We want our own drive servo for the classroom robot kits: a standard-size analog hobby servo in the continuous-rotation form, two per robot, with the wheel straight on the shaft. We'd build 200,000 a year and need to make it for about 3 dollars, lead included. It runs on 4.8 to 6 V and takes the usual 1 to 2 ms pulses at 50 Hz. 1.5 ms means stop, and either side of that sets direction and speed. At 6 V I want 0.54 N m at stall, about 53 rpm unloaded, and 0.18 N m for as long as the kids keep driving (1.8 kg on a 10 mm arm). Robots hit walls, so it has to survive being stalled for a few seconds.

It has to fit the chassis and wheels we already sell. The opening is 41 x 20.5 mm in thin sheet, with four M4 screws on 49.5 x 10 mm. The shaft is on the centreline, 10 mm from the middle of the opening toward the lead end. There's room for 32 mm below the sheet's top face and 16 mm above it. Wheels take the standard 25-tooth spline, 5.9 mm across and 4 mm long, with a 3 mm tapping screw down the middle. The lead has to reach a controller 250 mm away and plug onto three pins at 2.54 mm pitch: ground, supply, signal. Keep it under 45 g.

Two complaints to avoid. Wheels get wobbly after a term of use, and robots creep when they're told to stop. The stop point should hold between 5 and 40 °C, and a teacher should be able to reset it without opening the case. It's all indoors and dry.

---

**What the wheel asks of the shaft**

Stall torque is 0.54 N m. On a 10 mm arm that is also a side force of 0.54 / 0.010 = 54 N on the spline. The steady load is a third of it. The torque alone puts little on the mount: 0.54 N m / 49.5 mm = 11 N at each end.

The 20.5 mm opening limits the case to 20 mm wide. With 1.5 mm walls that leaves 17 mm for a motor, so I take a brushed one of 15 x 17 mm: 11,100 rpm and 4 mN m at 6 V, 0.9 A at stall.

The speed calls for a ratio of about 11,100 / 53 = 209. Torque, at an estimated 65% efficiency, needs at least 540 / (4 x 0.65) = 208. A ratio of about 210 gives both.

**Getting 210:1 into a 20 mm case**

| Choice | Taken | Alternative | Why it loses |
|---|---|---|---|
| Reduction | four spur stages | three spur stages | the last wheel has room for 27 teeth of module 0.6, a step of 2.7. Even at 72% efficiency, the other two steps must be 8.3 each: 83 teeth of module 0.3 are 25 mm across |
| Type | spur | worm stage | at some 40% efficiency, 4 mN m x 210 gives 0.34 N m |
| Gears | moulded plastic | cut brass | the same 2.2 cm³ weighs 19 g instead of 3 g, so the servo reaches about 54 g; thinner gears would still be cut one by one, against a 3 dollar aim |
| Case | three pieces | two pieces | the gear deck would be an extra part |

The teeth are 10:50, 10:43, 8:29 and 10:27, so 5 x 4.3 x 3.625 x 2.7 = 210. The motor stands upright at one end, with the output at the other. The first and third gears share one pin. The second turns on another pin almost above the motor, so a small tower bridges the motor pinion and carries that pin.

Modules and faces grow with the load:

| Mesh | Module, mm | Face, mm | Force at stall |
|---|---|---|---|
| 1 | 0.3 | 1 | 3 N |
| 2 | 0.35 | 1.7 | 10 N |
| 3 | 0.5 | 3 | 32 N |
| 4 | 0.6 | 4.7 | 0.54 N m / 8.1 mm = 67 N |

I estimate 50 MPa of bending in the acetal teeth, and 58 at the loosest centres. They bear about 90 MPa, so by this estimate they survive a stall of seconds.

The third gear takes both heavy meshes. I make it of glass-filled nylon, which also gives its two acetal mates a different material to run on; how the glass wears them is to be tested.

Its two tooth forces push the same way on the 1.5 mm pin. Between deck and roof, 10.7 mm apart, the moment is about 34 N x 5.65 mm = 192 N mm, or 192 / 0.331 mm³ = 580 MPa. So the pins are hardened steel, pressed 3 mm into the case and held at the top in sockets of the roof.

**A shaft that doesn't start to wobble**

Plain bores would carry the steady load, but their wear would go straight into wheel wobble and into the last mesh. I spend money on two ball bearings: 6 x 10 x 3 mm in the top cover, and 5 x 8 x 2.5 mm inside the output gear on a hollow post. Their middles are 8.65 mm apart. The lower one lies almost level with the last mesh and takes 58 of its 67 N. With 54 N at mid-spline, in the worst direction for each, the upper sees about 81 + 9 = 90 N and the lower 58 + 27 = 85 N. The supplier's static ratings must exceed that.

The bearings sit in two different mouldings, so two 1.4 mm dowels line the top cover up with the middle case. The lips only line the seams.

The spline is weakest at its 5.35 mm root round the 3 mm screw: 540 N mm gives about 20 MPa of shear.

**Making stop mean stop**

The amplifier compares each pulse with a reference pulse, whose width a 5 kilohm potentiometer sets. A trimmer on the board would need its own hole in the case, on a side that the chassis may hide. I put the potentiometer under the output shaft, not coupled to it. With the wheel off, a 2 mm driver goes down the screw hole and through the hollow gear to its slot, just inside the top of the post and 14 mm below the spline's end.

A low-drift timing capacitor and resistor should keep neutral within about 4 µs over the temperature range, against a dead band of 5 µs. From its middle that is only 2.5 µs each way, so a robot trimmed at 5 °C may creep at 40 °C. The band must be wider than 2 x 4 = 8 µs, or the drift under 2.5 µs. The first boards must confirm this, the feedback round the control chip and the trim range.

**Board and lead without loose wires**

The board lies under the motor. The motor's tabs and the potentiometer's long legs are soldered straight into it. Two pegged posts of the middle case set it, and two ledges of the bottom cover hold it up.

The flat three-core lead is 320 mm long and bought with its plug crimped on. The plug carries 3 A against 0.9 A at stall. The closed case squeezes the grommet's neck by 0.4 mm and so grips the lead.

**How 200,000 a year are made**

| Piece | Material | Process | What it asks of the shape |
|---|---|---|---|
| Top, middle, bottom case | PA6-GF30 | injection moulding | 0.5° draft, even walls, crush ribs at press seats |
| First, second, output gear | acetal | injection moulding | three sunk gates in a ring, so that they shrink round |
| Third gear | PA6-GF30 | injection moulding | the same, with the wheel cored out |
| Motor pinion | brass C360 | turned, then hobbed | plain ends |
| Grommet | NBR | rubber moulding | side core for the lead |
| Label | PET film | die cutting | flat recess in the roof |
| Board | FR4 | etched, reflowed | small parts on one side |

Bought: motor, potentiometer, bearings, pins, two M1.6 x 3 motor screws, four 2 x 28 mm tapping screws, lead and plug, and the board's small parts.

**Assembly from both sides of one deck**

1. Press the pins into the middle case. Press the pinion on the motor, insert the motor from below and screw it through the deck.
2. Add the potentiometer and the board with its lead, solder from the open side, then seat the grommet.
3. From above, fit the first, second, output and third gears, and grease them.
4. Lower the top cover with its bearing, close the bottom and drive four screws.
5. Send 1.5 ms pulses, trim to the middle of the range in which the motor stands still, and add the label.

Four screws open it for service.

**Check against the brief**

| Target | Verdict |
|---|---|
| 0.54 N m stall at 6 V | to be tested; 4 mN m x 210 x 0.65 = 0.55 N m, less losses in lead and bridge. If it falls short, the motor must be stronger |
| About 53 rpm | to be tested; 11,100 / 210 = 53 rpm before the gears' drag, which a faster motor must make up |
| 0.18 N m lasting | to be tested for heat: 0.3 A makes about 0.6 W in the winding; and for tooth fatigue at 58 / 3 = 19 MPa |
| Stall for seconds | to be tested |
| 4.8 to 6 V, pulse control | to be tested on first boards; at 4.8 V speed and torque fall by a fifth |
| 41 x 20.5 mm opening | met: the body is 40 x 20 mm. A 0.6 mm blend under the ears would reach 40.98 mm, which leaves nothing for moulding tolerance, so its radius is 0.4 mm: 40.98 - 2 x 0.2 = 40.58 mm, which leaves 0.42 mm, at the price of a sharper corner at the ear's root. Its fit is to be tested. The servo goes in tilted, lead end first, as the grommet stands out 5.5 mm |
| M4 pattern, shaft position, spline, plug | met: 4.3 mm holes on 49.5 x 10 mm; 10 mm from the middle; 25 teeth, 5.9 x 4 mm, 2.5 mm hole for the screw; brown, red, orange at 2.54 mm |
| 32 mm below, 16 mm above | met: 27.8 and 13.7 mm |
| Under 45 g | met: 38 g |
| 250 mm reach | met: 320 mm lead |
| No wobble after a term | to be tested |
| Stop point from 5 to 40 °C | not shown: dead band or drift must change as above, then to be tested |
| Reset with the case closed | access met, through the shaft; trim range to be tested |
| Indoors, dry | met; shaft and seams have no seals |
| 3 dollars | not costed, which must be done from quotes before release; moulded gears, solder joints in place of inner wires and four case screws serve it |

The trade-offs are mine. Nothing limits the stall current and there is no clutch, so a long stall can destroy the motor or the teeth. It also puts 6 V x 0.9 A = 5.4 W into a small plastic case, which can burn a child. Safety in a long stall is therefore missed: before release the board must be made to switch the motor off once it has stalled for more than a few seconds. The circuit, and the current and delay that trip it, are to be worked out and tested; the parts add cost and may take some stall torque. The model's board doesn't have this switch-off yet. A freshly greased train may reach 0.7 N m, with an estimated 65 MPa in the acetal teeth, or 58 x 0.7 / 0.54 = 75 of their 90 MPa at the loosest centres. There is no brake: without pulses the motor goes limp, and only friction holds a robot on a slope. Whether that is enough must be measured; if not, the servo needs a brake.

design.py (build123d, millimetres) builds the pieces and their assembly, and ends with product, the parts list, where each made piece names the folder of its shop programs. Its other words: bodies: what moves as one, the first standing still; joins: how the copies of a body hold; joints: a tree, each at 0 in the pose drawn; holds_by: the pair that keeps a setting, or hand, or load; couples: gears, screws, belts and cables; cables: drawn only; order: each copy with the way it comes from, and how far; show: about six seconds of the product at work; yearly: how many are made in a year; spec: the ratings, loads, sizes and flows of such a product; drives: what moves each axis; tools: tool points with their payload; tolerances: datums, sizes and fits that matter, by piece. Part 1 of 2:

FILE: design.py
"""Standard-size analog servo, continuous rotation, with plastic gears.

A brushed motor drives the output spline through four spur stages (210:1). The three case pieces share
one origin, the middle of the underside; x points to the output and the lead.
"""

from collections import namedtuple
from math import acos, cos, degrees, pi, radians, sin, tan

from build123d import *


# Case
length = 40
width = 20
corner = 1.2
wall = 1.2  # top cover and gear deck
body_wall = 1.5  # middle case and bottom cover
draft = 0.5
shut_off = 3  # where one half of a mould closes on the other
lower_seam = 7
upper_seam = 23.5
inside_corner = 0.4
lead_in = 0.3
edge_break = 0.2
close_play = 0.05
running_gap = 0.1
lip_height = 0.8  # lips line the seams
lip_play = 0.1
lower_lip = 0.7
upper_lip = 0.8
upper_lip_spans = [(-7.5, -4), (5.6, 14.9)]  # along the sides, where no wheel comes near
dowel_d = 1.4  # two dowels beside the output set the top cover, and so the two bearings in line
dowel_length = 2
dowel_x = 4.3
dowel_y = 7.9
dowel_play = 0.08
dowel_slot = 0.2  # the far hole is this much longer across the case
dowel_boss_d = 3.4

# Case screws
screw_x = 17.7
screw_y = 7.7
screw_d = 2
screw_length = 28
screw_head_d = 3.8
screw_head_height = 1.3
screw_clear = 2.2
screw_pilot = 1.7
screw_pilot_depth = 8.8
tapping_pitch = 0.6
column_r = 2  # corner columns round the screws

# Bottom cover
floor = 1.1
bevel = 1
recess_r = 2.6
recess_depth = 1.4
dimple_d = 2.6
dimple_depth = 0.3
dimple_pip_d = 1.1
ledge_x = 9.5  # two ledges hold the board up against the middle case's posts
ledge_reach = 1.2
rib = 0.9

# Ears: the standard servo mount, four holes on 49.5 x 10
ear_span = 54.5
ear_width = 18.8
ear_corner = 2.5
ear_top = 30.3
ear_thickness = 2.5
ear_root = 0.4
ear_pitch_x = 49.5
ear_pitch_y = 10
ear_hole = 4.3
ear_slot = 2.3
ear_rib_width = 1.3
ear_rib_length = 4.6
ear_rib_flat = 1.3
ear_rib_root = 1.5
ear_rib_tip = 0.5
ear_mark_x = 23.7  # ejector marks under the ears
ear_mark_d = 3.8
ear_mark_depth = 0.1
ear_parting_x = 18.4  # the mould's parting climbs from the seam to the ears here

# Roof
roof = 35.9
roof_flat = (-3.5, 14.5)
roof_ends = (33.7, 33.1)  # heights at the label end and the output end
panel_top = 36.4
panel_width = 17.5
panel_corner = 0.7
panel_edge = 0.25
roof_edge = 0.35
panel_side_slope = 6
panel_end_slope = 22
label_panel = (-16.3, -3.5)
output_panel = (-2.4, 18.1)
tongue_x = -4.1
tongue_r = 2.8
tongue_blend = 0.8
panel_blend = 1
roof_groove = output_panel[0] - label_panel[1]
label_x = -9.8
label_length = 10.3
label_width = 15.3
label_corner = 0.5
label_thickness = 0.1
label_margin = 0.15
label_recess = 0.2
boss_d = 12.5
boss_top = 37.5
boss_edge = 0.35
boss_blend = 0.3
shaft_hole = 6.3

# Gear train. At 0.54 N m the meshes carry 3, 10, 32 and 67 N, and the acetal teeth bend with 50 MPa at most
# (58 at the loosest centres, where the wheels' long tips still keep the contact ratio above 1.1).
# The wheels' shift includes 0.06 to 0.07 of backlash; form_d is where the flank ends in the full round root.
Teeth = namedtuple("Teeth", "count module shift tip_d form_d")
pressure_angle = 20
motor_pinion = Teeth(10, 0.3, 0.35, 3.81, 2.76)
first_wheel = Teeth(50, 0.3, -0.62, 15.4, 14.3)
first_pinion = Teeth(10, 0.35, 0.3, 4.45, 3.18)
second_wheel = Teeth(43, 0.35, -0.61, 15.5, 14.25)
second_pinion = Teeth(8, 0.5, 0.3, 5.32, 3.6)
third_wheel = Teeth(29, 0.5, -0.49, 15.2, 13.62)
third_pinion = Teeth(10, 0.6, 0.2, 7.58, 5.64)
output_wheel = Teeth(27, 0.6, -0.19, 17.1, 15.28)
first_face = 1
second_face = 1.7
third_face = 3
output_face = 4.7
gear_gap = 0.3  # between wheels that pass over each other
end_play = 0.2
gear_bore = 1.55
gear_web = 1.6
gear_rim = 1.3
gate_d = 1  # each gear is fed by three pin gates in a ring, whose scars lie in recesses
gate_scar = 0.1
gate_recess_d = 2.2
gate_rings = {"first": (4.2, 0.3), "second": (5.3, 0.5), "third": (3.8, 0.5), "output": (5.8, 0.5)}  # radius, and depth of the recesses
output_x = 10
middle_x = output_x - 11.2
motor_x = middle_x - 9
short_pin_x = middle_x - 9.25

# Heights in the gearbox
deck_under = 20.5
deck_top = deck_under + wall
first_z = deck_top + gear_gap
second_z = first_z + first_face + gear_gap
third_z = second_z + second_face + gear_gap
third_wheel_z = third_z + output_face + gear_gap
gears_top = third_wheel_z + third_face
third_recess = (4.2, 0.8)  # the roof's socket reaches down into the third gear
hat_d = 9.4  # the second gear is a hat over the pin tower
hat_wall = 1.2

# Gear pins, pressed 3 deep into ribbed seats of the deck, and held in round sockets of the roof
pin_d = 1.5
middle_pin_length = 16
short_pin_length = 10
pin_top = 34.9
pin_boss_d = 3.3
pin_slip = 0.04
pin_floor = 0.9
tower_d = 6.4
tower_window = 1.1  # the tower is cut back to here from the motor's axis, so that the first gear drops straight past it
tower_ceiling = pin_top - short_pin_length - pin_floor
tower_top = 27.9

# Output
spline_d = 5.9  # standard 25-tooth servo spline (Futaba 3F), with V teeth
spline_root_d = 5.35
spline_land = 0.1
spline_teeth = 25
spline_top = 41.5
spline_chamfer = (0.4, 0.8)
horn_hole = 2.5  # takes the horn's 3 mm tapping screw
horn_hole_depth = 7  # from there it opens into the hub, so that a 2 mm driver reaches the potentiometer
upper_bearing = (6, 10, 3)  # bore, outside, width: MR106ZZ
lower_bearing = (5, 8, 2.5)  # MR85ZZ
bearing_ring = 0.55
seat_ribs = 6
pin_ribs = 4
seat_clear = 0.08  # a ribbed seat is this much too wide, and its flat ribs are too tight by the crush
bearing_crush = 0.08
motor_crush = 0.05
pin_crush = 0.02
bearing_slip = 0.02  # the inner rings are a push fit, held by shoulders
boss_lip = 0.8
upper_bearing_z = boss_top - boss_lip - upper_bearing[2]
hub_d = 6.7
hub_core_d = 3.4
hub_groove = (4.3, 5.3, 2.1)  # inner radius at its mouth and at its floor, and depth
post_d = 5.9
post_bore = 3.2

# Motor
motor_d = 15
motor_length = 17
motor_can = 0.5
motor_boss_d = 4.8
motor_boss_height = 1.2
motor_tail_d = 4.4
motor_tail_height = 1.4
motor_shaft_d = 1.5
motor_shaft_length = 3.1
motor_screw_d = 1.6
motor_screw_length = 3
motor_screw_y = 5.5
motor_screw_head = (3.2, 1.3)
motor_tabs = [(0, 6), (0, -6), (-5, 0)]  # two brushes and the can's earth
motor_tab = (1.2, 0.3, 1.9)
motor_wall_foot = 13
armature_d = 11
armature_length = 9
pinion_length = 1.7
pinion_bore = motor_shaft_d
knurl_d = 1.55  # over the shaft's straight knurl, which bites into the pinion's drilled bore

# Potentiometer: it stands on the board on three long legs
pot_side = 9.5
pot_height = 4.5
pot_bush = (4, 1.5)
pot_shaft = (2.8, 7)
pot_leg = (0.8, 0.3, 14.4)
pot_leg_y = 4
pot_leg_pitch = 2.5
pot_frame_height = 2

# Board
board_length = 34.6
board_width = 16.6
board_thickness = 0.8
board_gap = 0.2
board_top = deck_under - motor_length - board_gap
board_notch_r = column_r + 2 * board_gap
board_tail_hole = motor_tail_d + 2 * board_gap
board_peg_x = 12.2  # two posts of the middle case bear on the board, and their pegs set it by notches in its edges
board_peg_y = 7.7
board_peg_d = 1.1
board_peg_length = 1.3
board_post_y = 6.4
board_peg_notch = board_peg_d + 0.15
tab_hole = 1.7
tab_slot = 1  # the brushes' tabs stand in slots this wide, so that their pads stay inside the rim of the earthed can
leg_hole = 1.1
wire_hole = 0.8
wire_pad_pitch = 2
lead_pad_x = 13.5

# Lead and grommet
wire_d = 1.25
lead_z = 4.8
grommet_neck = (5.8, 3)
grommet_flange = (7.2, 4.2, 0.9)
grommet_root = (6.6, 3.6)
grommet_tip = (5.3, 2.9)
grommet_reach = 5.5
grommet_corner = 0.4
grommet_squeeze = 0.4  # the closed case squeezes the neck by this, and so clamps the lead
lead_sweep_r = 46
coil_r = 9.5
coil_pitch = 1.6
coil_eighths = 27
coil_tail = 14

# Plug: the three-way JR servo socket, 2.54 mm pitch
plug_pitch = 2.54
plug_length = 14
plug_width = 7.8
plug_height = 2.6
plug_grip = (4.5, 8.1, 2.9)
plug_key = 0.6
plug_room = 1.7
plug_mouth = 1
plug_nose = 0.8
plug_window = (6.2, 1.6)  # from the rear, and how long
contact_length = 11.5
contact_side = 1.6
contact_strip = 0.2

UP = (Align.CENTER, Align.CENTER, Align.MIN)
DOWN = (Align.CENTER, Align.CENTER, Align.MAX)
screw_places = [(sx * screw_x, sy * screw_y) for sx in (-1, 1) for sy in (-1, 1)]


def level(z):
    return Plane.XY.offset(z)


def lean(height, angle=draft):
    """How far a drafted face moves over a height."""
    return height * tan(radians(angle))


def ribbed_seat(d, depth, crush, ribs=seat_ribs):
    """The room for a round part, from its mouth on z = 0 upward: a clear bore with flat crush ribs and a lead-in."""
    with BuildPart() as seat:
        with BuildSketch():
            Circle((d + seat_clear) / 2)
            RegularPolygon((d - crush) / 2, ribs, major_radius=False, rotation=180 / ribs, mode=Mode.INTERSECT)
        extrude(amount=depth)
        Cone(d / 2 + lead_in, d / 2 - lead_in, 2 * lead_in, align=UP)
    return seat.part


def corner_blocks(radius):
    """Four blocks that fill the case's corners, each rounded about its screw."""
    side = 4 * radius
    with BuildSketch() as blocks:
        with GridLocations(2 * (screw_x + radius), 2 * (screw_y + radius), 2, 2):
            RectangleRounded(side, side, radius)
    return blocks.sketch


def room_outline(inset, column=column_r, rounding=inside_corner):
    """What lies further in than inset from the case's sides, less the corner columns."""
    half_length, half_width = length / 2 - inset, width / 2 - inset
    with BuildSketch() as room:
        Rectangle(2 * half_length, 2 * half_width)
        add(corner_blocks(column), mode=Mode.SUBTRACT)
        fillet([v for v in room.vertices() if abs(v.X) > half_length - 0.01 or abs(v.Y) > half_width - 0.01], rounding)
    return room.sketch


def drafted_room(side_wall, mouth, end):
    """The room inside a case piece, narrowing from its open side."""
    narrower = lean(abs(end - mouth))
    with BuildPart() as room:
        with BuildSketch(level(mouth)):
            add(room_outline(side_wall))
        with BuildSketch(level(end)):
            add(room_outline(side_wall + narrower, column_r + narrower, inside_corner - narrower))
        loft(ruled=True)
    return room.part


def lip_outline(inset, thickness, short):
    """Four strips whose outer faces lie inset from the case's sides; they stop short of the columns."""
    with BuildSketch() as strips:
        with GridLocations(0, width - 2 * inset - thickness, 1, 2):
            Rectangle(2 * (screw_x - column_r - short), thickness)
        with GridLocations(length - 2 * inset - thickness, 0, 2, 1):
            Rectangle(thickness, 2 * (screw_y - column_r - short))
    return strips.sketch


def roof_profile(drop=0.0):
    """The case seen from the side, up to the roof."""
    with BuildSketch(Plane.XZ) as side:
        Polygon((-length / 2, 0), (length / 2, 0), (length / 2, roof_ends[1] - drop), (roof_flat[1] - drop / 3, roof - drop),
                (roof_flat[0], roof - drop), (-length / 2, roof_ends[0] - drop), align=None)
    return side.sketch


def roof_panel(x0, x1, top, inset=0.0):
    """A raised panel of the roof; its sides and the end that faces an ear slope."""
    rise = panel_top - min(roof_ends) + roof_edge
    spread = lean(rise, panel_end_slope)
    with BuildPart() as panel:
        with BuildSketch(level(top - rise)):
            with Locations(((x0 + x1) / 2 + (spread if x1 > 0 else -spread) / 2, 0)):
                RectangleRounded(x1 - x0 + spread + 2 * lean(rise), panel_width - 2 * inset + 2 * lean(rise, panel_side_slope), panel_corner)
        with BuildSketch(level(top)):
            with Locations(((x0 + x1) / 2, 0)):
                RectangleRounded(x1 - x0, panel_width - 2 * inset, panel_corner)
        loft(ruled=True)
        fillet(panel.edges().group_by(Axis.Z)[-1], panel_edge)
    return panel.part


def tongue_outline(radius, edge_x):
    """The round tongue between the roof's panels, blended into a straight edge."""
    with BuildSketch() as tongue:
        with Locations((tongue_x, 0)):
            Circle(radius)
        with Locations((edge_x, 0)):
            Rectangle(2 * radius, 2 * (radius + 2 * tongue_blend), align=(Align.MAX, Align.CENTER))
        fillet([v for v in tongue.vertices() if abs(v.X - edge_x) < 0.01 and abs(v.Y) < radius], tongue_blend)
    return tongue.sketch


def ear_zone():
    """What lies under the ears' top at both ends: the lower half of the mould forms it."""
    with BuildPart() as zone:
        with BuildSketch(Plane.XZ):
            Polygon((ear_parting_x, upper_seam), (ear_span, upper_seam), (ear_span, ear_top),
                    (ear_parting_x + lean(ear_top - upper_seam, shut_off), ear_top), align=None)
            mirror(about=Plane.YZ)
        extrude(amount=ear_span, both=True)
    return zone.part


def top_cover_skin():
    ear_under = ear_top - ear_thickness
    narrower = lean(ear_top - upper_seam)
    with BuildPart() as under_ears:
        add(ear_zone())
        with BuildSketch(level(ear_top)):
            RectangleRounded(length - 2 * narrower, width - 2 * narrower, corner - narrower)
        extrude(amount=upper_seam - ear_top, taper=draft, mode=Mode.SUBTRACT)
    with BuildPart() as panels:
        add(roof_panel(*output_panel, panel_top))
        with BuildSketch(level(roof)):
            add(tongue_outline(tongue_r + roof_groove, output_panel[0] - close_play))
        extrude(amount=panel_top - roof, mode=Mode.SUBTRACT)
        add(roof_panel(*label_panel, panel_top))
        with BuildSketch(level(panel_top)):
            add(tongue_outline(tongue_r, label_panel[1] - panel_edge - close_play))
        extrude(amount=-wall)
    with BuildPart() as skin:
        with BuildSketch(level(upper_seam)):
            RectangleRounded(length, width, corner)
        extrude(amount=panel_top - upper_seam, taper=draft)
        extrude(roof_profile(), amount=width, both=True, mode=Mode.INTERSECT)
        fillet([e for e in skin.edges() if e.center().Z > ear_top and
                (abs(e.center().Y) > width / 2 - corner or abs(e.center().X) > length / 2 - corner)], roof_edge)
        add(under_ears.part, mode=Mode.SUBTRACT)
        add(panels.part)
        # Blend at the foot of the label panel's end
        with BuildSketch(Plane.XZ) as foot:
            add(roof_profile(close_play / 2))
            top_x = label_panel[0] - lean(panel_edge, panel_end_slope) + close_play / 2
            Polygon((top_x, panel_top - panel_edge), (top_x - lean(panel_top - panel_edge - roof_ends[1], panel_end_slope), roof_ends[1]), (top_x, roof_ends[1]), align=None)
            fillet(foot.vertices().filter_by_position(Axis.X, -length / 2 + corner, top_x - 0.01), panel_blend)
            with Locations((top_x, roof)):
                Rectangle(2 * (top_x + length / 2 - corner), 2 * (roof - roof_ends[1]), mode=Mode.INTERSECT)
        extrude(amount=panel_width / 2 - panel_corner / 2, both=True)
        with BuildSketch(level(panel_top)):
            with Locations((label_x, 0)):
                RectangleRounded(label_length + 2 * label_margin, label_width + 2 * label_margin, label_corner)
        extrude(amount=-label_recess, mode=Mode.SUBTRACT)
        # Output boss
        with BuildSketch(level(panel_top)):
            with Locations((output_x, 0)):
                Circle(boss_d / 2)
        extrude(amount=boss_top - panel_top, taper=shut_off)
        fillet(skin.edges(Select.LAST).group_by(Axis.Z)[0], boss_blend)
        fillet(skin.edges().group_by(Axis.Z)[-1], boss_edge)
        # Ears, with a blend under and a rib over each
        with BuildSketch(level(ear_top)):
            RectangleRounded(ear_span, ear_width, ear_corner)
        extrude(amount=-ear_thickness, taper=2 * draft)
        root, end = length / 2 - wall / 2, length / 2 - narrower - close_play
        with BuildSketch(Plane.XZ):
            with Locations((root, ear_under)):
                Rectangle(end + ear_root - root, ear_root, align=(Align.MIN, Align.MAX))
            with Locations((end + ear_root, ear_under - ear_root)):
                Circle(ear_root, mode=Mode.SUBTRACT)
            mirror(about=Plane.YZ)
        extrude(amount=width / 2 - corner, both=True)
        with BuildSketch(Plane.XZ):
            Polygon((root, ear_top), (length / 2 + ear_rib_length, ear_top), (length / 2 + ear_rib_length, ear_top + ear_rib_tip),
                    (length / 2 + ear_rib_flat, ear_top + ear_rib_root), (root, ear_top + ear_rib_root), align=None)
            mirror(about=Plane.YZ)
        extrude(amount=ear_rib_width / 2, both=True)
        with BuildSketch(level(ear_top)):
            with GridLocations(ear_pitch_x, ear_pitch_y, 2, 2):
                Circle(ear_hole / 2)
            with GridLocations(ear_span, ear_pitch_y, 2, 2):
                Rectangle(ear_span - ear_pitch_x, ear_slot)
        extrude(amount=-ear_thickness, mode=Mode.SUBTRACT)
        with Locations((-ear_mark_x, 0, ear_under), (ear_mark_x, 0, ear_under)):
            Cylinder(ear_mark_d / 2, ear_mark_depth, align=UP, mode=Mode.SUBTRACT)
    return skin.part


def make_top_cover():
    ceiling = panel_top - label_recess - wall
    seat_top = upper_bearing_z + upper_bearing[2]
    with BuildPart() as room:
        add(drafted_room(wall, upper_seam, panel_top))
        with BuildPart(mode=Mode.INTERSECT):
            extrude(roof_profile(wall), amount=width, both=True)
            add(roof_panel(label_panel[0] + wall, label_panel[1] - wall, ceiling, wall))
            add(roof_panel(output_panel[0] + 2 * wall, output_panel[1] - wall, ceiling, wall))
    with BuildPart() as cover:
        add(top_cover_skin())
        add(room.part, mode=Mode.SUBTRACT)
        # Seat of the upper bearing
        with Locations((output_x, 0, upper_bearing_z)):
            Cylinder(upper_bearing[1] / 2 + wall, roof - upper_bearing_z, align=UP)
            add(ribbed_seat(*upper_bearing[1:], bearing_crush), mode=Mode.SUBTRACT)
        with BuildSketch(Plane.XZ.shift_origin((output_x, 0, 0))):
            Polygon((0, seat_top), (upper_bearing[1] / 2 - bearing_ring, seat_top), (upper_bearing[0] / 2 + bearing_ring, seat_top + end_play),
                    (shaft_hole / 2, seat_top + end_play), (shaft_hole / 2, boss_top), (0, boss_top), align=None)
        revolve(axis=Axis((output_x, 0, 0), (0, 0, 1)), mode=Mode.SUBTRACT)
        # Sockets for the gear pins
        for x, mouth in ((middle_x, gears_top - third_recess[1] + end_play), (short_pin_x, gears_top + end_play)):
            with Locations((x, 0, mouth)):
                Cylinder(pin_boss_d / 2, ceiling - mouth, align=UP)
            with Locations(Plane((x, 0, mouth), z_dir=(0, 0, -1))):
                CounterSinkHole((pin_d + pin_slip) / 2, (pin_d + pin_slip) / 2 + lead_in, pin_top + end_play - mouth, 90)
        # Flat on the short pin's socket, which the third wheel passes at the top of its end play
        with Locations((middle_x - third_wheel.tip_d / 2 - gear_gap, 0, ceiling)):
            Box(pin_boss_d / 2, pin_boss_d, ceiling - gears_top, align=(Align.MIN, Align.CENTER, Align.MAX), mode=Mode.SUBTRACT)
        # Dowels, on ribs of the side walls
        with BuildSketch(level(upper_seam)):
            with Locations((dowel_x, 0)):
                with GridLocations(0, 2 * dowel_y + wall / 3, 1, 2):
                    SlotCenterToCenter(wall / 3, dowel_d + 2 * running_gap, rotation=90)
        extrude(amount=roof - wall / 2 - upper_seam, taper=-draft)
        with Locations((dowel_x, -dowel_y, upper_seam), (dowel_x, dowel_y, upper_seam)):
            Cylinder(dowel_d / 2, dowel_length, align=DOWN)
        chamfer(cover.edges().group_by(Axis.Z)[0], edge_break)
        # Pilot holes for the case screws
        with Locations(*[(x, y, upper_seam) for x, y in screw_places]):
            Cone(screw_pilot / 2 + lean(screw_pilot_depth / 2), screw_pilot / 2 - lean(screw_pilot_depth / 2), screw_pilot_depth, align=UP, mode=Mode.SUBTRACT)
            Cone(screw_clear / 2, screw_pilot / 2, tapping_pitch, align=UP, mode=Mode.SUBTRACT)
    return cover.part


def tower_core():
    """The seat that centres the motor's boss, and the room for its pinion above."""
    room = motor_boss_d / 2 - motor_crush
    with BuildPart() as core:
        with Locations((motor_x, 0, deck_under)):
            add(ribbed_seat(motor_boss_d, wall, motor_crush))
        with Locations((motor_x, 0, deck_top)):
            Cone(room, room - lean(tower_ceiling - deck_top, shut_off), tower_ceiling - deck_top, align=UP)
    return core.part


def post_gussets():
    reach, top = width / 2 - wall - upper_lip / 2, third_z - 2 * gear_gap
    with BuildPart() as gussets:
        with BuildSketch(level(deck_top)):
            with Locations((output_x, 0)):
                Rectangle(wall, 2 * reach)
        extrude(amount=top - deck_top, taper=2 * draft)
        with BuildSketch(Plane.YZ.offset(output_x)):
            Polygon((post_d / 2, top), (reach - upper_lip, upper_seam), (reach, upper_seam), (reach, top), align=None)
            mirror(about=Plane.YZ)
        extrude(amount=wall, both=True, mode=Mode.SUBTRACT)
    return gussets.part


def pin_tower():
    """Bridges the motor's pinion and carries the short pin."""
    with BuildPart() as tower:
        with Locations((short_pin_x, 0, deck_top)):
            Cone(tower_d / 2, tower_d / 2 - lean(tower_ceiling + pin_floor - deck_top), tower_ceiling + pin_floor - deck_top, align=UP)
            Cone(pin_boss_d / 2 + lean(tower_top - deck_top), pin_boss_d / 2, tower_top - deck_top, align=UP)
        window = Plane((motor_x + tower_window, 0, first_z), z_dir=(1, 0, lean(1)))
        split(bisect_by=window, keep=Keep.BOTTOM)
    return tower.part


def board_posts():
    """A rib on each side wall runs on past the seam, bears on the board and ends in a peg."""
    lip_foot, outside = lower_seam - lip_height, board_peg_y + board_peg_d / 2 + close_play
    with BuildPart() as posts:
        for foot, top, reach in ((board_top, lip_foot, outside), (lip_foot, deck_under, width / 2 - body_wall + edge_break)):
            spread = lean(foot - board_top)
            with BuildSketch(level(foot)):
                with Locations((board_peg_x, board_post_y - spread)):
                    Rectangle(board_peg_d + 2 * (close_play + spread), reach - board_post_y + spread, align=(Align.CENTER, Align.MIN))
            extrude(amount=top - foot, taper=-draft)
        with Locations((board_peg_x, board_peg_y, board_top)):
            Cylinder(board_peg_d / 2, board_peg_length, align=DOWN)
        chamfer(posts.edges().group_by(Axis.Z)[0], lead_in)
        mirror(about=Plane.XZ)
    return posts.part


def make_middle_case():
    height = upper_seam - lower_seam
    lip_inset = wall + lip_play
    pocket_x = motor_x + motor_d / 2 + running_gap
    with BuildPart() as room:
        add(drafted_room(body_wall, lower_seam, deck_under))
        fillet(room.faces().sort_by(Axis.Z)[-1].edges(), inside_corner / 2)
    with BuildPart() as case:
        with BuildSketch(level(lower_seam)):
            RectangleRounded(length, width, corner)
        extrude(amount=height, taper=draft)
        add(room.part, mode=Mode.SUBTRACT)
        # Sunk gear deck and the lips of both seams
        with BuildSketch(level(upper_seam)):
            add(room_outline(lip_inset))
        extrude(amount=deck_top - upper_seam, mode=Mode.SUBTRACT)
        with BuildSketch(level(deck_top)):
            for start, end in upper_lip_spans:
                with Locations(((start + end) / 2, 0)):
                    with GridLocations(0, width - 2 * lip_inset - upper_lip, 1, 2):
                        Rectangle(end - start, upper_lip)
            with Locations((length / 2 - lip_inset - upper_lip / 2, 0)):
                Rectangle(upper_lip, 2 * (screw_y - column_r - 2 * inside_corner))
        extrude(amount=upper_seam + lip_height - deck_top)
        chamfer(case.edges().group_by(Axis.Z)[-1], edge_break)
        with BuildSketch(level(lower_seam)):
            add(lip_outline(body_wall - lower_lip, lower_lip, 2 * inside_corner))
        extrude(amount=-lip_height)
        lead = [e for e in case.edges().group_by(Axis.Z)[0] if abs(e.center().X) > length / 2 - lower_lip - edge_break or abs(e.center().Y) > width / 2 - lower_lip - edge_break]
        chamfer(lead, lead_in)
        # Tongue that closes the grommet's notch
        with Locations(((length - body_wall) / 2, 0, lower_seam)):
            Box(body_wall, grommet_neck[0] - running_gap, lip_height, align=DOWN)
        # Holes for the top cover's dowels: one round, one long
        with BuildSketch(level(deck_top)):
            with Locations((dowel_x, -dowel_y), (dowel_x, dowel_y)):
                Circle(dowel_boss_d / 2)
        extrude(amount=upper_seam - deck_top)
        with BuildSketch(level(upper_seam)):
            with Locations((dowel_x, -dowel_y)):
                Circle((dowel_d + dowel_play) / 2)
            with Locations((dowel_x, dowel_y)):
                SlotCenterToCenter(dowel_slot, dowel_d + dowel_play, rotation=90)
        extrude(amount=-dowel_length - end_play, mode=Mode.SUBTRACT)
        chamfer(case.edges(Select.LAST).group_by(Axis.Z)[-1], lead_in)
        # Wall of the motor's pocket, with the boss of the middle pin
        with BuildSketch(level(deck_under)):
            with Locations((pocket_x, 0)):
                Rectangle(rib + 2 * lean(deck_under - motor_wall_foot), width - 2 * wall, align=(Align.MIN, Align.CENTER))
        extrude(amount=motor_wall_foot - deck_under, taper=draft)
        with BuildSketch(level(deck_under)):
            with Locations((middle_x, 0)):
                Circle(pin_boss_d / 2)
            split(bisect_by=Plane.YZ.offset(pocket_x + rib / 2))
        extrude(amount=pin_top - middle_pin_length - pin_floor - deck_under, taper=draft)
        # Tower, and the holes for the motor's boss and screws
        add(pin_tower())
        add(tower_core(), mode=Mode.SUBTRACT)
        with Locations((motor_x, motor_screw_y, deck_top), (motor_x, -motor_screw_y, deck_top)):
            Hole(motor_screw_d / 2 + running_gap, wall)
        # Thrust collar of the first gear, and the pins' seats
        with Locations((middle_x, 0, deck_top)):
            Cylinder(pin_boss_d / 2, first_z - deck_top, align=UP)
        for x, top, pin in ((middle_x, first_z, middle_pin_length), (short_pin_x, tower_top, short_pin_length)):
            with Locations(Location((x, 0, top), (180, 0, 0))):
                add(ribbed_seat(pin_d, top - pin_top + pin, pin_crush, pin_ribs), mode=Mode.SUBTRACT)
        # Hollow post for the lower bearing, with a gusset to each side against the teeth's push
        add(post_gussets())
        journal, post_top = (lower_bearing[0] - bearing_slip) / 2, third_z + lower_bearing[2]
        with BuildSketch(Plane.XZ.shift_origin((output_x, 0, 0))):
            Polygon((0, deck_top), (post_d / 2 + lean(third_z - deck_top), deck_top), (post_d / 2, third_z), (journal, third_z),
                    (journal, post_top - lead_in), (journal - lead_in, post_top), (0, post_top), align=None)
        revolve(axis=Axis((output_x, 0, 0), (0, 0, 1)))
        with Locations((output_x, 0, deck_under)):
            Cone(post_bore / 2 + lean(post_top - deck_under), post_bore / 2, post_top - deck_under, align=UP, mode=Mode.SUBTRACT)
            Cylinder(pot_bush[0] / 2 + close_play, pot_bush[1] + end_play, align=UP, mode=Mode.SUBTRACT)
            Cone(pot_bush[0] / 2 + close_play + lead_in, pot_bush[0] / 2 + close_play, lead_in, align=UP, mode=Mode.SUBTRACT)
        # Ribs that keep the potentiometer from turning, and the board's posts
        with BuildSketch(level(deck_under)):
            with Locations((output_x, 0)):
                with GridLocations(pot_side + rib + 2 * running_gap, 0, 2, 1):
                    Rectangle(rib, pot_side)
        extrude(amount=-pot_frame_height, taper=draft)
        chamfer(case.edges(Select.LAST).group_by(Axis.Z)[0], edge_break)
        add(board_posts())
        # Holes for the case screws, cored from both ends
        mouth = screw_clear / 2 + lean(height / 2)
        with Locations(*[(x, y, lower_seam + height / 2) for x, y in screw_places]):
            Cone(mouth, screw_clear / 2, height / 2, align=DOWN, mode=Mode.SUBTRACT)
            Cone(screw_clear / 2, mouth, height / 2, align=UP, mode=Mode.SUBTRACT)
    return case.part


def make_bottom_cover():
    step = recess_depth + rib
    with BuildPart() as room:
        add(drafted_room(body_wall, lower_seam, floor))
        fillet(room.faces().sort_by(Axis.Z)[0].edges(), lead_in)
        with BuildSketch():
            add(corner_blocks(recess_r + rib))
        extrude(amount=step, mode=Mode.SUBTRACT)
    with BuildPart() as cover:
        with BuildSketch(level(lower_seam)):
            RectangleRounded(length, width, corner)
        extrude(amount=-lower_seam, taper=draft)
        chamfer(cover.edges().group_by(Axis.Z)[0], bevel)
        add(room.part, mode=Mode.SUBTRACT)
        # Recesses for the screw heads
        for mouth, seat in zip(corner_blocks(recess_r).faces(), corner_blocks(recess_r - lean(recess_depth, shut_off)).faces()):
            loft([mouth, level(recess_depth) * seat], ruled=True, mode=Mode.SUBTRACT)
        with Locations(*[(x, y, recess_depth) for x, y in screw_places]):
            Cone(screw_clear / 2, screw_clear / 2 + lean(lower_seam - recess_depth), lower_seam - recess_depth, align=UP, mode=Mode.SUBTRACT)
        # Dimple round the gate
        Cone(dimple_d / 2, dimple_d / 2 - dimple_depth, dimple_depth, align=UP, mode=Mode.SUBTRACT)
        Cone(dimple_pip_d / 2, dimple_pip_d / 2 + running_gap, dimple_depth, align=UP)
        # Rebate for the middle case's lip
        with BuildSketch(level(lower_seam)):
            add(lip_outline(body_wall - lower_lip - lip_play, body_wall, 1.5 * inside_corner))
        extrude(amount=-lip_height - running_gap, mode=Mode.SUBTRACT)
        # Notch for the grommet
        notch_floor = lead_z - grommet_neck[1] / 2
        with BuildSketch(level(lower_seam)):
            with Locations((length / 2, 0)):
                Rectangle(3 * body_wall, grommet_neck[0] + 2 * lean(lower_seam - notch_floor, shut_off))
        extrude(amount=notch_floor - lower_seam, taper=shut_off, mode=Mode.SUBTRACT)
        # Ledges under the board's free end
        with Locations((ledge_x, 0, floor)):
            with GridLocations(0, width - 2 * body_wall, 1, 2):
                Box(rib, 2 * ledge_reach, board_top - board_thickness - floor, align=UP)
    return cover.part


def make_label():
    with BuildPart() as label:
        with BuildSketch():
            RectangleRounded(label_length, label_width, label_corner)
        extrude(amount=label_thickness)
    return label.part


def half_angle(teeth, r):
    """Half a tooth's thickness at a radius, in radians; under the base circle the flank is radial."""
    angle = radians(pressure_angle)
    roll = acos(min(teeth.count * teeth.module * cos(angle) / 2 / r, 1))
    return (pi / 2 + 2 * teeth.shift * tan(angle)) / teeth.count + tan(angle) - angle - tan(roll) + roll


def base_r(teeth):
    return teeth.count * teeth.module * cos(radians(pressure_angle)) / 2


def root_r(teeth):
    """The floor of the round root, which is tangent to both flanks."""
    form_r = teeth.form_d / 2
    gap, roll = pi / teeth.count - half_angle(teeth, form_r), acos(min(base_r(teeth) / form_r, 1))
    return form_r * (cos(gap) - sin(gap) * tan((pi / 2 - roll - gap) / 2))


def gear_outline(teeth, turn=0.0):
    """Involute teeth with full round roots; a tooth points along x, before the turn (in teeth)."""
    form_r, tip_r = teeth.form_d / 2, teeth.tip_d / 2
    start_r = max(base_r(teeth), form_r)

    def flank(r, tooth, side):
        return Vector(r, 0).rotate(Axis.Z, 360 * (tooth + turn) / teeth.count + side * degrees(half_angle(teeth, r)))

    radii = [start_r + (tip_r - start_r) * k**1.5 for k in (0, 0.25, 0.5, 0.75, 1)]
    with BuildSketch() as outline:
        with BuildLine():
            for tooth in range(teeth.count):
                for side in (-1, 1):
                    Spline(*[flank(r, tooth, side) for r in radii])
                    if form_r < start_r:
                        Line(flank(form_r, tooth, side), flank(start_r, tooth, side))
                Line(flank(tip_r, tooth, -1), flank(tip_r, tooth, 1))
                root = Vector(root_r(teeth), 0).rotate(Axis.Z, 360 * (tooth + turn + 0.5) / teeth.count)
                ThreePointArc(flank(form_r, tooth, 1), root, flank(form_r, tooth + 1, -1))
        make_face()
    return outline.sketch


def gate_recesses(gear):
    """Three recesses in a ring, from a face on z = 0 upward, each round the scar of its gate."""
    ring, depth = gate_rings[gear]
    with BuildPart() as recesses:
        with PolarLocations(ring, 3):
            Cone(gate_recess_d / 2, gate_recess_d / 2 - lead_in, depth, align=UP)
        with Locations((0, 0, depth - gate_scar)):
            with PolarLocations(ring, 3):
                Cylinder(gate_d / 2, depth, align=UP, mode=Mode.SUBTRACT)
    return recesses.part


def make_motor_pinion():
    with BuildPart() as pinion:
        extrude(gear_outline(motor_pinion), amount=pinion_length)
        Hole(pinion_bore / 2)
    return pinion.part


def make_first_gear():
    height = third_z - first_z
    with BuildPart() as gear:
        extrude(gear_outline(first_wheel, 0.5), amount=first_face)
        extrude(gear_outline(first_pinion, 0.5), amount=height)
        with Locations(Plane((0, 0, 0), z_dir=(0, 0, -1))):
            CounterSinkHole(gear_bore / 2, gear_bore / 2 + lead_in, height, 90)
        add(gate_recesses("first"), mode=Mode.SUBTRACT)
    return gear.part


def make_second_gear():
    crown, height = tower_top - second_z, gears_top - second_z
    inside, bore = hat_d / 2 - hat_wall, gear_bore / 2
    with BuildPart() as gear:
        extrude(gear_outline(second_wheel), amount=second_face)
        with BuildSketch():
            Circle(hat_d / 2)
        extrude(amount=crown + hat_wall, taper=2 * draft)
        fillet(gear.edges().group_by(Axis.Z)[-1], hat_wall * 0.8)
        extrude(gear_outline(second_pinion), amount=height)
        with BuildSketch(Plane.XZ):
            Polygon((0, 0), (inside + lean(crown), 0), (inside, crown - lead_in), (inside - lead_in, crown), (bore + lead_in, crown),
                    (bore, crown + lead_in), (bore, height), (0, height), align=None)
        revolve(axis=Axis.Z, mode=Mode.SUBTRACT)
        add(gate_recesses("second"), mode=Mode.SUBTRACT)
    return gear.part


def make_third_gear():
    # The pinion points down; the wheel is cored out on that side.
    wheel_z, height = third_wheel_z - third_z, gears_top - third_z
    hub, rim, web = third_pinion.tip_d / 2 + running_gap, root_r(third_wheel) - gear_rim, height - gear_web
    bore, recess, recess_floor = gear_bore / 2, third_recess[0] / 2, height - third_recess[1]
    with BuildPart() as gear:
        extrude(gear_outline(third_pinion), amount=wheel_z)
        with BuildSketch(level(wheel_z)):
            add(gear_outline(third_wheel))
        extrude(amount=third_face)
        with BuildSketch(Plane.XZ):
            Polygon((hub, wheel_z), (rim, wheel_z), (rim - edge_break, web), (hub + edge_break, web), align=None)
            Polygon((0, 0), (bore + lead_in, 0), (bore, lead_in), (bore, recess_floor), (recess - edge_break, recess_floor),
                    (recess, height), (0, height), align=None)
        revolve(axis=Axis.Z, mode=Mode.SUBTRACT)
        with Locations(Location((0, 0, height), (180, 0, 0))):
            add(gate_recesses("third"), mode=Mode.SUBTRACT)
    return gear.part


def spline_outline():
    def land(d, tooth):
        return [Vector(d / 2, side * spline_land / 2).rotate(Axis.Z, tooth * 360 / spline_teeth) for side in (-1, 1)]

    with BuildSketch() as outline:
        Polygon(*[point for k in range(spline_teeth) for point in land(spline_d, k) + land(spline_root_d, k + 0.5)], align=None)
    return outline.sketch


def make_output_gear():
    # It has no stop lug and doesn't touch the potentiometer, so it turns without end.
    face, top = output_face, spline_top - third_z
    shoulder = upper_bearing_z - end_play - third_z
    journal, journal_top = (upper_bearing[0] - bearing_slip) / 2, upper_bearing_z + upper_bearing[2] - third_z
    seat, seat_depth = lower_bearing[1] / 2, lower_bearing[2]
    rim, hole_floor = root_r(output_wheel) - gear_rim, top - horn_hole_depth
    with BuildPart() as spline:
        with BuildSketch(level(journal_top)):
            add(spline_outline())
        extrude(amount=top - journal_top)
        with BuildSketch(Plane.XZ):
            Polygon((spline_d / 2 - spline_chamfer[0], top), (spline_d / 2 + spline_chamfer[0], top - 2 * spline_chamfer[1]),
                    (spline_d / 2 + spline_chamfer[0], top), align=None)
        revolve(axis=Axis.Z, mode=Mode.SUBTRACT)
    with BuildPart() as gear:
        extrude(gear_outline(output_wheel), amount=face)
        with BuildSketch(Plane.XZ):
            Polygon((0, face), (hub_d / 2 + edge_break + close_play, face), (hub_d / 2 + close_play, face + edge_break), (hub_d / 2, shoulder),
                    (journal, shoulder), (journal, journal_top), (0, journal_top), align=None)
        revolve(axis=Axis.Z)
        add(spline.part)
        # Seat of the lower bearing, the cored hub and the hole for the horn's screw
        add(ribbed_seat(*lower_bearing[1:], bearing_crush), mode=Mode.SUBTRACT)
        with BuildSketch(Plane.XZ):
            Polygon((0, seat_depth), (seat - bearing_ring, seat_depth),
                    (seat - bearing_ring - lead_in, seat_depth + lead_in), (hub_core_d / 2 + lead_in, seat_depth + lead_in),
                    (hub_core_d / 2, seat_depth + 2 * lead_in), (hub_core_d / 2 - lead_in, hole_floor),
                    (horn_hole / 2 - lean(horn_hole_depth), hole_floor), (horn_hole / 2, top - lead_in), (horn_hole / 2 + lead_in, top), (0, top), align=None)
            # Groove that evens the wheel's wall
            Polygon((hub_groove[0], face), (hub_groove[1], face - hub_groove[2]), (rim - edge_break, face - hub_groove[2]), (rim, face), align=None)
        revolve(axis=Axis.Z, mode=Mode.SUBTRACT)
        add(gate_recesses("output"), mode=Mode.SUBTRACT)
    return gear.part


def make_grommet():
    # Its origin lies on the lead's middle, in the case's outer face.
    neck = (grommet_neck[0], 2 * (lower_seam - lip_height - lead_z))
    with BuildPart() as grommet:
        for start in (0, -body_wall - lean(lower_seam) - grommet_flange[2]):
            with BuildSketch(Plane.YZ.offset(start)):
                RectangleRounded(*grommet_flange[:2], grommet_corner)
            extrude(amount=grommet_flange[2])
        with BuildSketch(Plane.YZ):
            with Locations((0, (neck[1] - grommet_neck[1]) / 4)):
                Rectangle(neck[0], (neck[1] + grommet_neck[1]) / 2 + grommet_squeeze)
        extrude(amount=-body_wall - lean(lower_seam))
        with BuildSketch(Plane.YZ.offset(grommet_flange[2])):
            RectangleRounded(*grommet_root, grommet_corner)
        with BuildSketch(Plane.YZ.offset(grommet_reach)):
            RectangleRounded(*grommet_tip, grommet_corner)
        loft(ruled=True)
        extrude(lead_section(), amount=grommet_reach, both=True, mode=Mode.SUBTRACT)
    return grommet.part


def lead_section():
    with BuildSketch(Plane.YZ) as section:
        SlotOverall(3 * wire_d, wire_d)
    return section.sketch


def board_holes():
    """Plated holes as (x, y, length, width), in the case's frame."""
    return {
        "motor": [(motor_x + x, y, tab_hole, tab_slot if y else tab_hole) for x, y in motor_tabs],
        "lead": [(lead_pad_x, k * wire_pad_pitch, wire_hole, wire_hole) for k in (-1, 0, 1)],
        "potentiometer": [(output_x + k * pot_leg_pitch, pot_leg_y, leg_hole, leg_hole) for k in (-1, 0, 1)],
    }


def board_outline():
    with BuildSketch() as outline:
        Rectangle(board_length, board_width)
        add(corner_blocks(board_notch_r), mode=Mode.SUBTRACT)
        with Locations((motor_x, 0)):
            Circle(board_tail_hole / 2, mode=Mode.SUBTRACT)
        with Locations((board_peg_x, 0)):
            with GridLocations(0, board_width, 1, 2):
                SlotCenterToCenter(board_width - 2 * board_peg_y, board_peg_notch, rotation=90, mode=Mode.SUBTRACT)
    return outline.sketch


def make_board():
    # It is fitted with its small parts facing the bottom cover.
    with BuildPart() as board:
        with BuildSketch():
            add(board_outline())
            for holes in board_holes().values():
                for x, y, *size in holes:
                    with Locations((x, -y)):
                        SlotOverall(*size, mode=Mode.SUBTRACT)
        extrude(amount=board_thickness)
    return board.part


def make_motor():
    # Can, magnet and brush cap; the front face lies on z = 0.
    with BuildPart() as motor:
        Cylinder(motor_d / 2, motor_length, align=DOWN)
        fillet(motor.edges().group_by(Axis.Z)[-1], motor_can)
        Cylinder(motor_boss_d / 2, motor_boss_height, align=UP)
        chamfer(motor.edges().group_by(Axis.Z)[-1], edge_break)
        with Locations((0, 0, -motor_length)):
            Cylinder(motor_tail_d / 2, motor_tail_height, align=DOWN)
            with Locations(*motor_tabs):
                Box(*motor_tab, align=DOWN)
        with Locations((0, 0, -motor_length / 2)):
            Cylinder(armature_d / 2 + 0.3, armature_length + 2, mode=Mode.SUBTRACT)
            for z, way in ((armature_length / 2 + 0.5, UP), (-armature_length / 2 - 0.5, DOWN)):
                with Locations((0, 0, z)):
                    Cylinder(motor_d / 2 - motor_can, 2, align=way, mode=Mode.SUBTRACT)
        with Locations((0, 0, -motor_length - motor_can)):
            Cylinder(motor_shaft_d / 2 + 0.02, 2 * motor_length, align=UP, mode=Mode.SUBTRACT)
        with Locations((0, motor_screw_y), (0, -motor_screw_y)):
            Hole(motor_screw_d / 2, 2)
    return motor.part


def make_motor_rotor():
    # Knurled shaft, three-pole armature and commutator.
    with BuildPart() as rotor:
        with Locations((0, 0, -motor_length)):
            Cylinder(motor_shaft_d / 2, motor_length + motor_shaft_length, align=UP)
        chamfer(rotor.edges().group_by(Axis.Z)[-1], edge_break)
        with Locations((0, 0, motor_shaft_length - pinion_length)):
            Cylinder(knurl_d / 2, pinion_length - edge_break, align=UP)
        with BuildSketch(level(-motor_length / 2)):
            Circle(armature_d / 2)
            with PolarLocations(armature_d / 2, 3):
                SlotOverall(armature_d * 0.7, 1.4, mode=Mode.SUBTRACT)
        extrude(amount=armature_length / 2, both=True)
        with Locations((0, 0, -(motor_length + armature_length) / 2)):
            Cylinder(motor_shaft_d, 2.2, align=DOWN)
    return rotor.part


def make_potentiometer():
    # The face that seats under the deck lies on z = 0.
    with BuildPart() as pot:
        with BuildSketch():
            RectangleRounded(pot_side, pot_side, 0.6)
        extrude(amount=-pot_height)
        Cylinder(pot_bush[0] / 2, pot_bush[1], align=UP)
        chamfer(pot.edges().group_by(Axis.Z)[-1], edge_break)
        with Locations((0, 0, -pot_height / 2)):
            Cylinder(pot_shaft[0] / 2 + 0.02, pot_shaft[1], align=UP, mode=Mode.SUBTRACT)
        with Locations((0, pot_leg_y, -pot_height)):
            with GridLocations(pot_leg_pitch, 0, 3, 1):
                Box(*pot_leg, align=DOWN)
    return pot.part


def make_potentiometer_shaft():
    # Set to neutral by its slot, through the spline's screw hole; the friction of its sprung wiper keeps the setting.
    with BuildPart() as shaft:
        with Locations((0, 0, -pot_height / 2)):
            Cylinder(pot_shaft[0] / 2, pot_shaft[1] + pot_height / 2, align=UP)
        with Locations((0, 0, pot_shaft[1])):
            Box(pot_shaft[0], 0.6, 0.8, align=DOWN, mode=Mode.SUBTRACT)
    return shaft.part


def bearing_ring_part(size, outer):
    """The outer ring with its shields, or the inner ring, of a miniature ball bearing."""
    bore, outside, breadth = size[0] / 2, size[1] / 2, size[2]
    with BuildPart() as ring:
        with BuildSketch(Plane.XZ) as section:
            with Locations((outside - bearing_ring / 2 if outer else bore + bearing_ring / 2, breadth / 2)):
                Rectangle(bearing_ring, breadth)
            chamfer(section.vertices().group_by(Axis.X)[-1 if outer else 0], 0.12)
            if outer:
                with Locations(((bore + outside) / 2 + 0.02, breadth / 2)):
                    Rectangle(outside - bore - 2 * bearing_ring, breadth - 0.3)
        revolve(axis=Axis.Z)
    return ring.part


def make_upper_bearing_outer_ring():
    return bearing_ring_part(upper_bearing, True)


def make_upper_bearing_inner_ring():
    return bearing_ring_part(upper_bearing, False)


def make_lower_bearing_outer_ring():
    return bearing_ring_part(lower_bearing, True)

def make_lower_bearing_inner_ring():
    return bearing_ring_part(lower_bearing, False)


def pin_part(pin_length):
    with BuildPart() as pin:
        Cylinder(pin_d / 2, pin_length, align=DOWN)
        chamfer(pin.edges().filter_by(GeomType.CIRCLE), 0.15)
    return pin.part


def make_middle_pin():
    return pin_part(middle_pin_length)


def make_short_pin():
    return pin_part(short_pin_length)


def pan_screw(d, shank, head_d, head_height):
    """A pan-head screw with a cross recess; the head bears on z = 0."""
    with BuildPart() as cross:
        with Locations((0, 0, head_height)):
            Cone(d * 0.2, d * 0.56, head_height * 0.85, align=DOWN)
        with BuildSketch():
            Rectangle(head_d, d * 0.27)
            Rectangle(d * 0.27, head_d)
        extrude(amount=head_height, mode=Mode.INTERSECT)
    with BuildPart() as screw:
        Cylinder(head_d / 2, head_height, align=UP)
        fillet(screw.edges().group_by(Axis.Z)[-1], head_height * 0.6)
        Cylinder(d / 2, shank, align=DOWN)
        chamfer(screw.edges().group_by(Axis.Z)[0], d * 0.15)
        add(cross.part, mode=Mode.SUBTRACT)
    return screw.part


def make_case_screw():
    return pan_screw(screw_d, screw_length, screw_head_d, screw_head_height)


def make_motor_screw():
    return pan_screw(motor_screw_d, motor_screw_length, *motor_screw_head)


def make_plug_housing():
    # The wires enter at x = 0; the latch windows face down.
    with BuildPart() as plug:
        with BuildSketch(Plane.YZ) as front:
            Rectangle(plug_width, plug_height, align=(Align.CENTER, Align.MIN))
            chamfer(front.vertices().group_by(Axis.Y)[-1], plug_key)
        extrude(amount=plug_length)
        Box(*plug_grip, align=(Align.MIN, Align.CENTER, Align.MIN))
        with BuildSketch(Plane.YZ):
            with Locations((0, plug_height / 2)):
                with GridLocations(plug_pitch, 0, 3, 1):
                    Rectangle(plug_room, plug_room)
        extrude(amount=plug_length - plug_nose, mode=Mode.SUBTRACT)
        with BuildSketch(Plane.YZ.offset(plug_length)):
            with Locations((0, plug_height / 2)):
                with GridLocations(plug_pitch, 0, 3, 1):
                    Rectangle(plug_room, plug_room)
        extrude(amount=-plug_nose, taper=degrees((plug_room - plug_mouth) / 2 / plug_nose), mode=Mode.SUBTRACT)
        with BuildSketch():
            with Locations((plug_window[0] + plug_window[1] / 2, 0)):
                with GridLocations(0, plug_pitch, 1, 3):
                    Rectangle(plug_window[1], plug_room)
                    with Locations((-plug_window[1], 0)):
                        with GridLocations(0, plug_room - contact_strip, 1, 2):
                            Rectangle(plug_window[1], contact_strip)
        extrude(amount=plug_height / 2, mode=Mode.SUBTRACT)
    return plug.part


def make_plug_contact():
    # A folded box, crimped on its wire at x = 0.
    with BuildPart() as contact:
        with BuildSketch(Plane.YZ):
            Rectangle(contact_side, contact_side)
            Rectangle(contact_side - 2 * contact_strip, contact_side - 2 * contact_strip, mode=Mode.SUBTRACT)
        extrude(amount=contact_length)
    return contact.part


lead_exit_x = length / 2 + grommet_reach
coil_x = lead_exit_x + (lead_sweep_r - coil_r) * sin(pi / 4)
coil_y = (lead_sweep_r - coil_r) * cos(pi / 4) - lead_sweep_r
plug_x = coil_x - coil_tail
plug_y = coil_y - coil_r - coil_pitch * coil_eighths / 8
contact_x = plug_x - (plug_length - plug_nose - contact_length)


def lead_core(k):
    """Points along one core of the flat lead, from its pad to its contact; k is -1 (brown), 0 (red) or 1 (orange)."""
    def on_arc(x, y, r, turn, z):
        return [x + r * sin(turn), y + r * cos(turn), z], [cos(turn), -sin(turn), 0]

    points = [([lead_pad_x, k * wire_pad_pitch, board_top + wire_d / 2], [1, 0, 0]),
              ([length / 2 - body_wall - grommet_flange[2], k * wire_d, lead_z], [1, 0, 0])]
    points += [on_arc(lead_exit_x, -lead_sweep_r, lead_sweep_r + k * wire_d, turn, lead_z) for turn in (0, pi / 8)]
    for step in range(coil_eighths + 1):
        twist = min(step, 3, coil_eighths - step + 1) * pi / 6
        z = lead_z + (1.5 * wire_d - lead_z) * min(step / 3, 1) + k * wire_d * sin(twist)
        points.append(on_arc(coil_x, coil_y, coil_r + coil_pitch * step / 8 + k * wire_d * cos(twist), (step + 1) * pi / 4, z))
    points += [([x, plug_y - k * plug_pitch, plug_height / 2], [-1, 0, 0]) for x in (plug_x + 1, contact_x - 1)]
    return [["case", point, way] for point, way in points]


if __name__ == "__main__":
    case_screw, motor_screw, contact = make_case_screw(), make_motor_screw(), make_plug_contact()
    assembly = Compound(children=[
        Location((0, 0, 0)) * make_middle_case(),  # Middle case-1
        Location((0, 0, 0)) * make_top_cover(),  # Top cover-1
        Location((0, 0, 0)) * make_bottom_cover(),  # Bottom cover-1
        Location((label_x, 0, panel_top - label_recess)) * make_label(),  # Label-1
        *[Location((x, y, recess_depth), (180, 0, 0)) * case_screw for x, y in screw_places],  # Case screw
        Location((motor_x, 0, deck_under)) * make_motor(),  # Motor-1
        Location((motor_x, 0, deck_under)) * make_motor_rotor(),  # Motor rotor-1
        *[Location((motor_x, y, deck_top)) * motor_screw for y in (-motor_screw_y, motor_screw_y)],  # Motor screw, thread lock
        Location((motor_x, 0, deck_under + motor_shaft_length - pinion_length)) * make_motor_pinion(),  # Motor pinion-1
        Location((middle_x, 0, pin_top)) * make_middle_pin(),  # Middle pin-1
        Location((short_pin_x, 0, pin_top)) * make_short_pin(),  # Short pin-1
        Location((middle_x, 0, first_z)) * make_first_gear(),  # First gear-1
        Location((short_pin_x, 0, second_z)) * make_second_gear(),  # Second gear-1
        Location((middle_x, 0, third_z)) * make_third_gear(),  # Third gear-1
        Location((output_x, 0, third_z)) * make_output_gear(),  # Output gear-1
        Location((output_x, 0, third_z)) * make_lower_bearing_inner_ring(),  # Lower bearing inner ring-1
        Location((output_x, 0, third_z)) * make_lower_bearing_outer_ring(),  # Lower bearing outer ring-1
        Location((output_x, 0, upper_bearing_z)) * make_upper_bearing_inner_ring(),  # Upper bearing inner ring-1
        Location((output_x, 0, upper_bearing_z)) * make_upper_bearing_outer_ring(),  # Upper bearing outer ring-1
        Location((output_x, 0, deck_under)) * make_potentiometer(),  # Potentiometer-1
        Location((output_x, 0, deck_under)) * make_potentiometer_shaft(),  # Potentiometer shaft-1
        Location((0, 0, board_top), (180, 0, 0)) * make_board(),  # Board-1
        Location((length / 2, 0, lead_z)) * make_grommet(),  # Grommet-1
        Location((plug_x, plug_y, 0), (0, 0, 180)) * make_plug_housing(),  # Plug housing-1
        *[Location((contact_x, plug_y - k * plug_pitch, plug_height / 2), (0, 0, 180)) * contact for k in (-1, 0, 1)],  # Plug contact
    ])

case_finish = "#3e3e46 plastic"
motor_name = "brushed DC motor 15 x 17, three poles, knurled shaft, 6 V, 11100 rpm, stall 4 mN m at 0.9 A"
pot_name = "servo potentiometer 9.5 mm, 5k linear, slotted shaft, 14 mm legs"
plug_name = "JR servo plug, 3-way 2.54 mm socket with crimp contacts, 3 A"
upper_bearing_name = "ball bearing MR106ZZ 6 x 10 x 3"
lower_bearing_name = "ball bearing MR85ZZ 5 x 8 x 2.5"
above, below = [0, 0, 1], [0, 0, -1]
bore_band = [-0.035, 0.035]
seat_position = 0.12


def shank_thread(d, pitch, shank):
    return [{"male": True, "d": d, "pitch": pitch, "from": [0, 0, 0], "to": [0, 0, -shank]}]


product = {
    "name": "Standard analog servo AS3103PG, continuous rotation",
    "yearly": 200000,
    "pieces": {
        "Top cover": {"folder": "top_cover", "material": "PA6-GF30", "finish": case_finish},
        "Middle case": {"folder": "middle_case", "material": "PA6-GF30", "finish": case_finish},
        "Bottom cover": {"folder": "bottom_cover", "material": "PA6-GF30", "finish": case_finish},
        "Label": {"folder": "label", "material": "PET", "finish": "#2c2c33 plastic"},
        "Motor pinion": {"folder": "motor_pinion", "material": "brass C360", "finish": "brass"},
        # The gears are greased. The third takes both heavy meshes, so it is of filled nylon, on which the acetal teeth run
        "First gear": {"folder": "first_gear", "material": "acetal (POM)", "finish": "white plastic"},
        "Second gear": {"folder": "second_gear", "material": "acetal (POM)", "finish": "white plastic"},
        "Third gear": {"folder": "third_gear", "material": "PA6-GF30", "finish": "white plastic"},
        "Output gear": {"folder": "output_gear", "material": "acetal (POM)", "finish": "white plastic"},
        "Grommet": {"folder": "grommet", "material": "rubber NBR", "finish": "black rubber"},
        "Board": {"folder": "board", "material": "FR4", "finish": "green plastic"},
        "Motor": {"bought": motor_name, "material": "steel", "finish": "zinc steel", "grams": 9,
                  "threads": [{"male": False, "d": motor_screw_d, "pitch": 0.35, "from": [0, y, 0], "to": [0, y, -1.5]} for y in (-motor_screw_y, motor_screw_y)]},
        "Motor rotor": {"bought": motor_name, "material": "steel", "finish": "copper", "grams": 3.7},
        "Potentiometer": {"bought": pot_name, "material": "PBT", "finish": "black plastic", "grams": 0.8},
        "Potentiometer shaft": {"bought": pot_name, "material": "brass", "finish": "brass", "grams": 0.5},
        "Upper bearing inner ring": {"bought": upper_bearing_name, "material": "bearing steel", "finish": "steel", "grams": 0.25},
        "Upper bearing outer ring": {"bought": upper_bearing_name, "material": "bearing steel", "finish": "steel", "grams": 0.5},
        "Lower bearing inner ring": {"bought": lower_bearing_name, "material": "bearing steel", "finish": "steel", "grams": 0.12},
        "Lower bearing outer ring": {"bought": lower_bearing_name, "material": "bearing steel", "finish": "steel", "grams": 0.23},
        "Middle pin": {"bought": "hardened ground pin 1.5 x 16", "material": "hardened steel, 60 HRC", "finish": "ground steel", "grams": 0.22},
        "Short pin": {"bought": "hardened ground pin 1.5 x 10", "material": "hardened steel, 60 HRC", "finish": "ground steel", "grams": 0.14},
        "Case screw": {"bought": "pan-head tapping screw for plastics 2 x 28, cross recess", "material": "steel", "finish": "blackened steel", "grams": 0.65,
                       "threads": shank_thread(screw_d, -tapping_pitch, screw_length)},
        "Motor screw, thread lock": {"bought": "ISO7045 M1.6x3"},
        "Plug housing": {"bought": plug_name, "material": "PA66", "finish": "black plastic", "grams": 0.25},
        "Plug contact": {"bought": plug_name, "material": "phosphor bronze", "finish": "tin", "grams": 0.07},
    },
    "bodies": {
        "case": ["Middle case-1"],
        "output": ["Output gear-1", "Lower bearing outer ring-1", "Upper bearing inner ring-1"],
        "third gear": ["Third gear-1"],
        "second gear": ["Second gear-1"],
        "first gear": ["First gear-1"],
        "rotor": ["Motor rotor-1", "Motor pinion-1"],
        "trimmer": ["Potentiometer shaft-1"],
    },
    "joins": [
        ["Motor pinion-1", "Motor rotor-1", "press"],
        ["Lower bearing outer ring-1", "Output gear-1", "press"],
        ["Upper bearing outer ring-1", "Top cover-1", "press"],
        ["Middle pin-1", "Middle case-1", "press"],
        ["Short pin-1", "Middle case-1", "press"],
        ["Motor-1", "Middle case-1", "press"],
        ["Board-1", "Motor-1", "solder"],
        ["Board-1", "Potentiometer-1", "solder"],
        ["Label-1", "Top cover-1", "glue"],
    ],
    "joints": [
        {"name": "output", "type": "hinge", "on": "case", "moves": "output", "at": [output_x, 0, upper_bearing_z], "axis": above},
        {"name": "third gear", "type": "hinge", "on": "case", "moves": "third gear", "at": [middle_x, 0, third_wheel_z], "axis": above},
        {"name": "second gear", "type": "hinge", "on": "case", "moves": "second gear", "at": [short_pin_x, 0, third_wheel_z], "axis": above},
        {"name": "first gear", "type": "hinge", "on": "case", "moves": "first gear", "at": [middle_x, 0, second_z], "axis": above},
        {"name": "rotor", "type": "hinge", "on": "case", "moves": "rotor", "at": [motor_x, 0, deck_under], "axis": above},
        {"name": "neutral trim", "type": "hinge", "on": "case", "moves": "trimmer", "at": [output_x, 0, deck_under], "axis": above, "range": [-100, 100],
         "holds_by": ["Potentiometer shaft-1", "Potentiometer-1"]},
    ],
    "couples": [
        {"follows": "third gear", "drive": "output", "ratio": -output_wheel.count / third_pinion.count, "between": ["Third gear-1", "Output gear-1"]},
        {"follows": "second gear", "drive": "third gear", "ratio": -third_wheel.count / second_pinion.count, "between": ["Second gear-1", "Third gear-1"]},
        {"follows": "first gear", "drive": "second gear", "ratio": -second_wheel.count / first_pinion.count, "between": ["First gear-1", "Second gear-1"]},
        {"follows": "rotor", "drive": "first gear", "ratio": -first_wheel.count / motor_pinion.count, "between": ["Motor pinion-1", "First gear-1"]},
    ],
    # At 6 V: 4 mN m x 210 x 0.65 stalls at 0.54 N m, and 11100 rpm / 210 is 53 rpm; at 4.8 V both are a fifth less.
    # A freshly greased train may give up to 0.7 N m, at which the acetal teeth bend with 65 MPa of the 90 that they bear.
    # A third of stall can be held for good. Nothing limits the stall current, so a stall may last only seconds.
    "drives": [{"joint": "output", "by": ["Motor-1", "Motor rotor-1"], "rated": 0.18, "peak": 0.54, "speed": 316, "brake": False}],
    "tools": [{"on": "Output gear-1", "at": [output_x, 0, spline_top], "payload_kg": 1.8}],
    # Supply: 4.8 to 6 V, 0.9 A at stall, from the receiver through the plug (3 A) and the red and brown cores (26 AWG) to J1.
    # Command: pulses of 1 to 2 ms at 50 Hz on the orange core, to the servo amplifier U1. Without pulses the bridge is off.
    # Pulses of 1.5 ms stop the output; longer ones turn it one way, shorter ones the other.
    # Motor: driven by the bridge Q1 to Q4 (4 A); its two tabs and the can's earth tab are soldered into the board at M1.
    # Potentiometer: 0.2 mA from U1's regulator, by its three legs at RV1; it sets the pulse width at which the motor stands still.
    "cables": [{"d": wire_d, "finish": colour, "through": lead_core(k)} for k, colour in ((-1, "#5c3434 plastic"), (0, "#d8242c plastic"), (1, "#ec8a2c plastic"))],
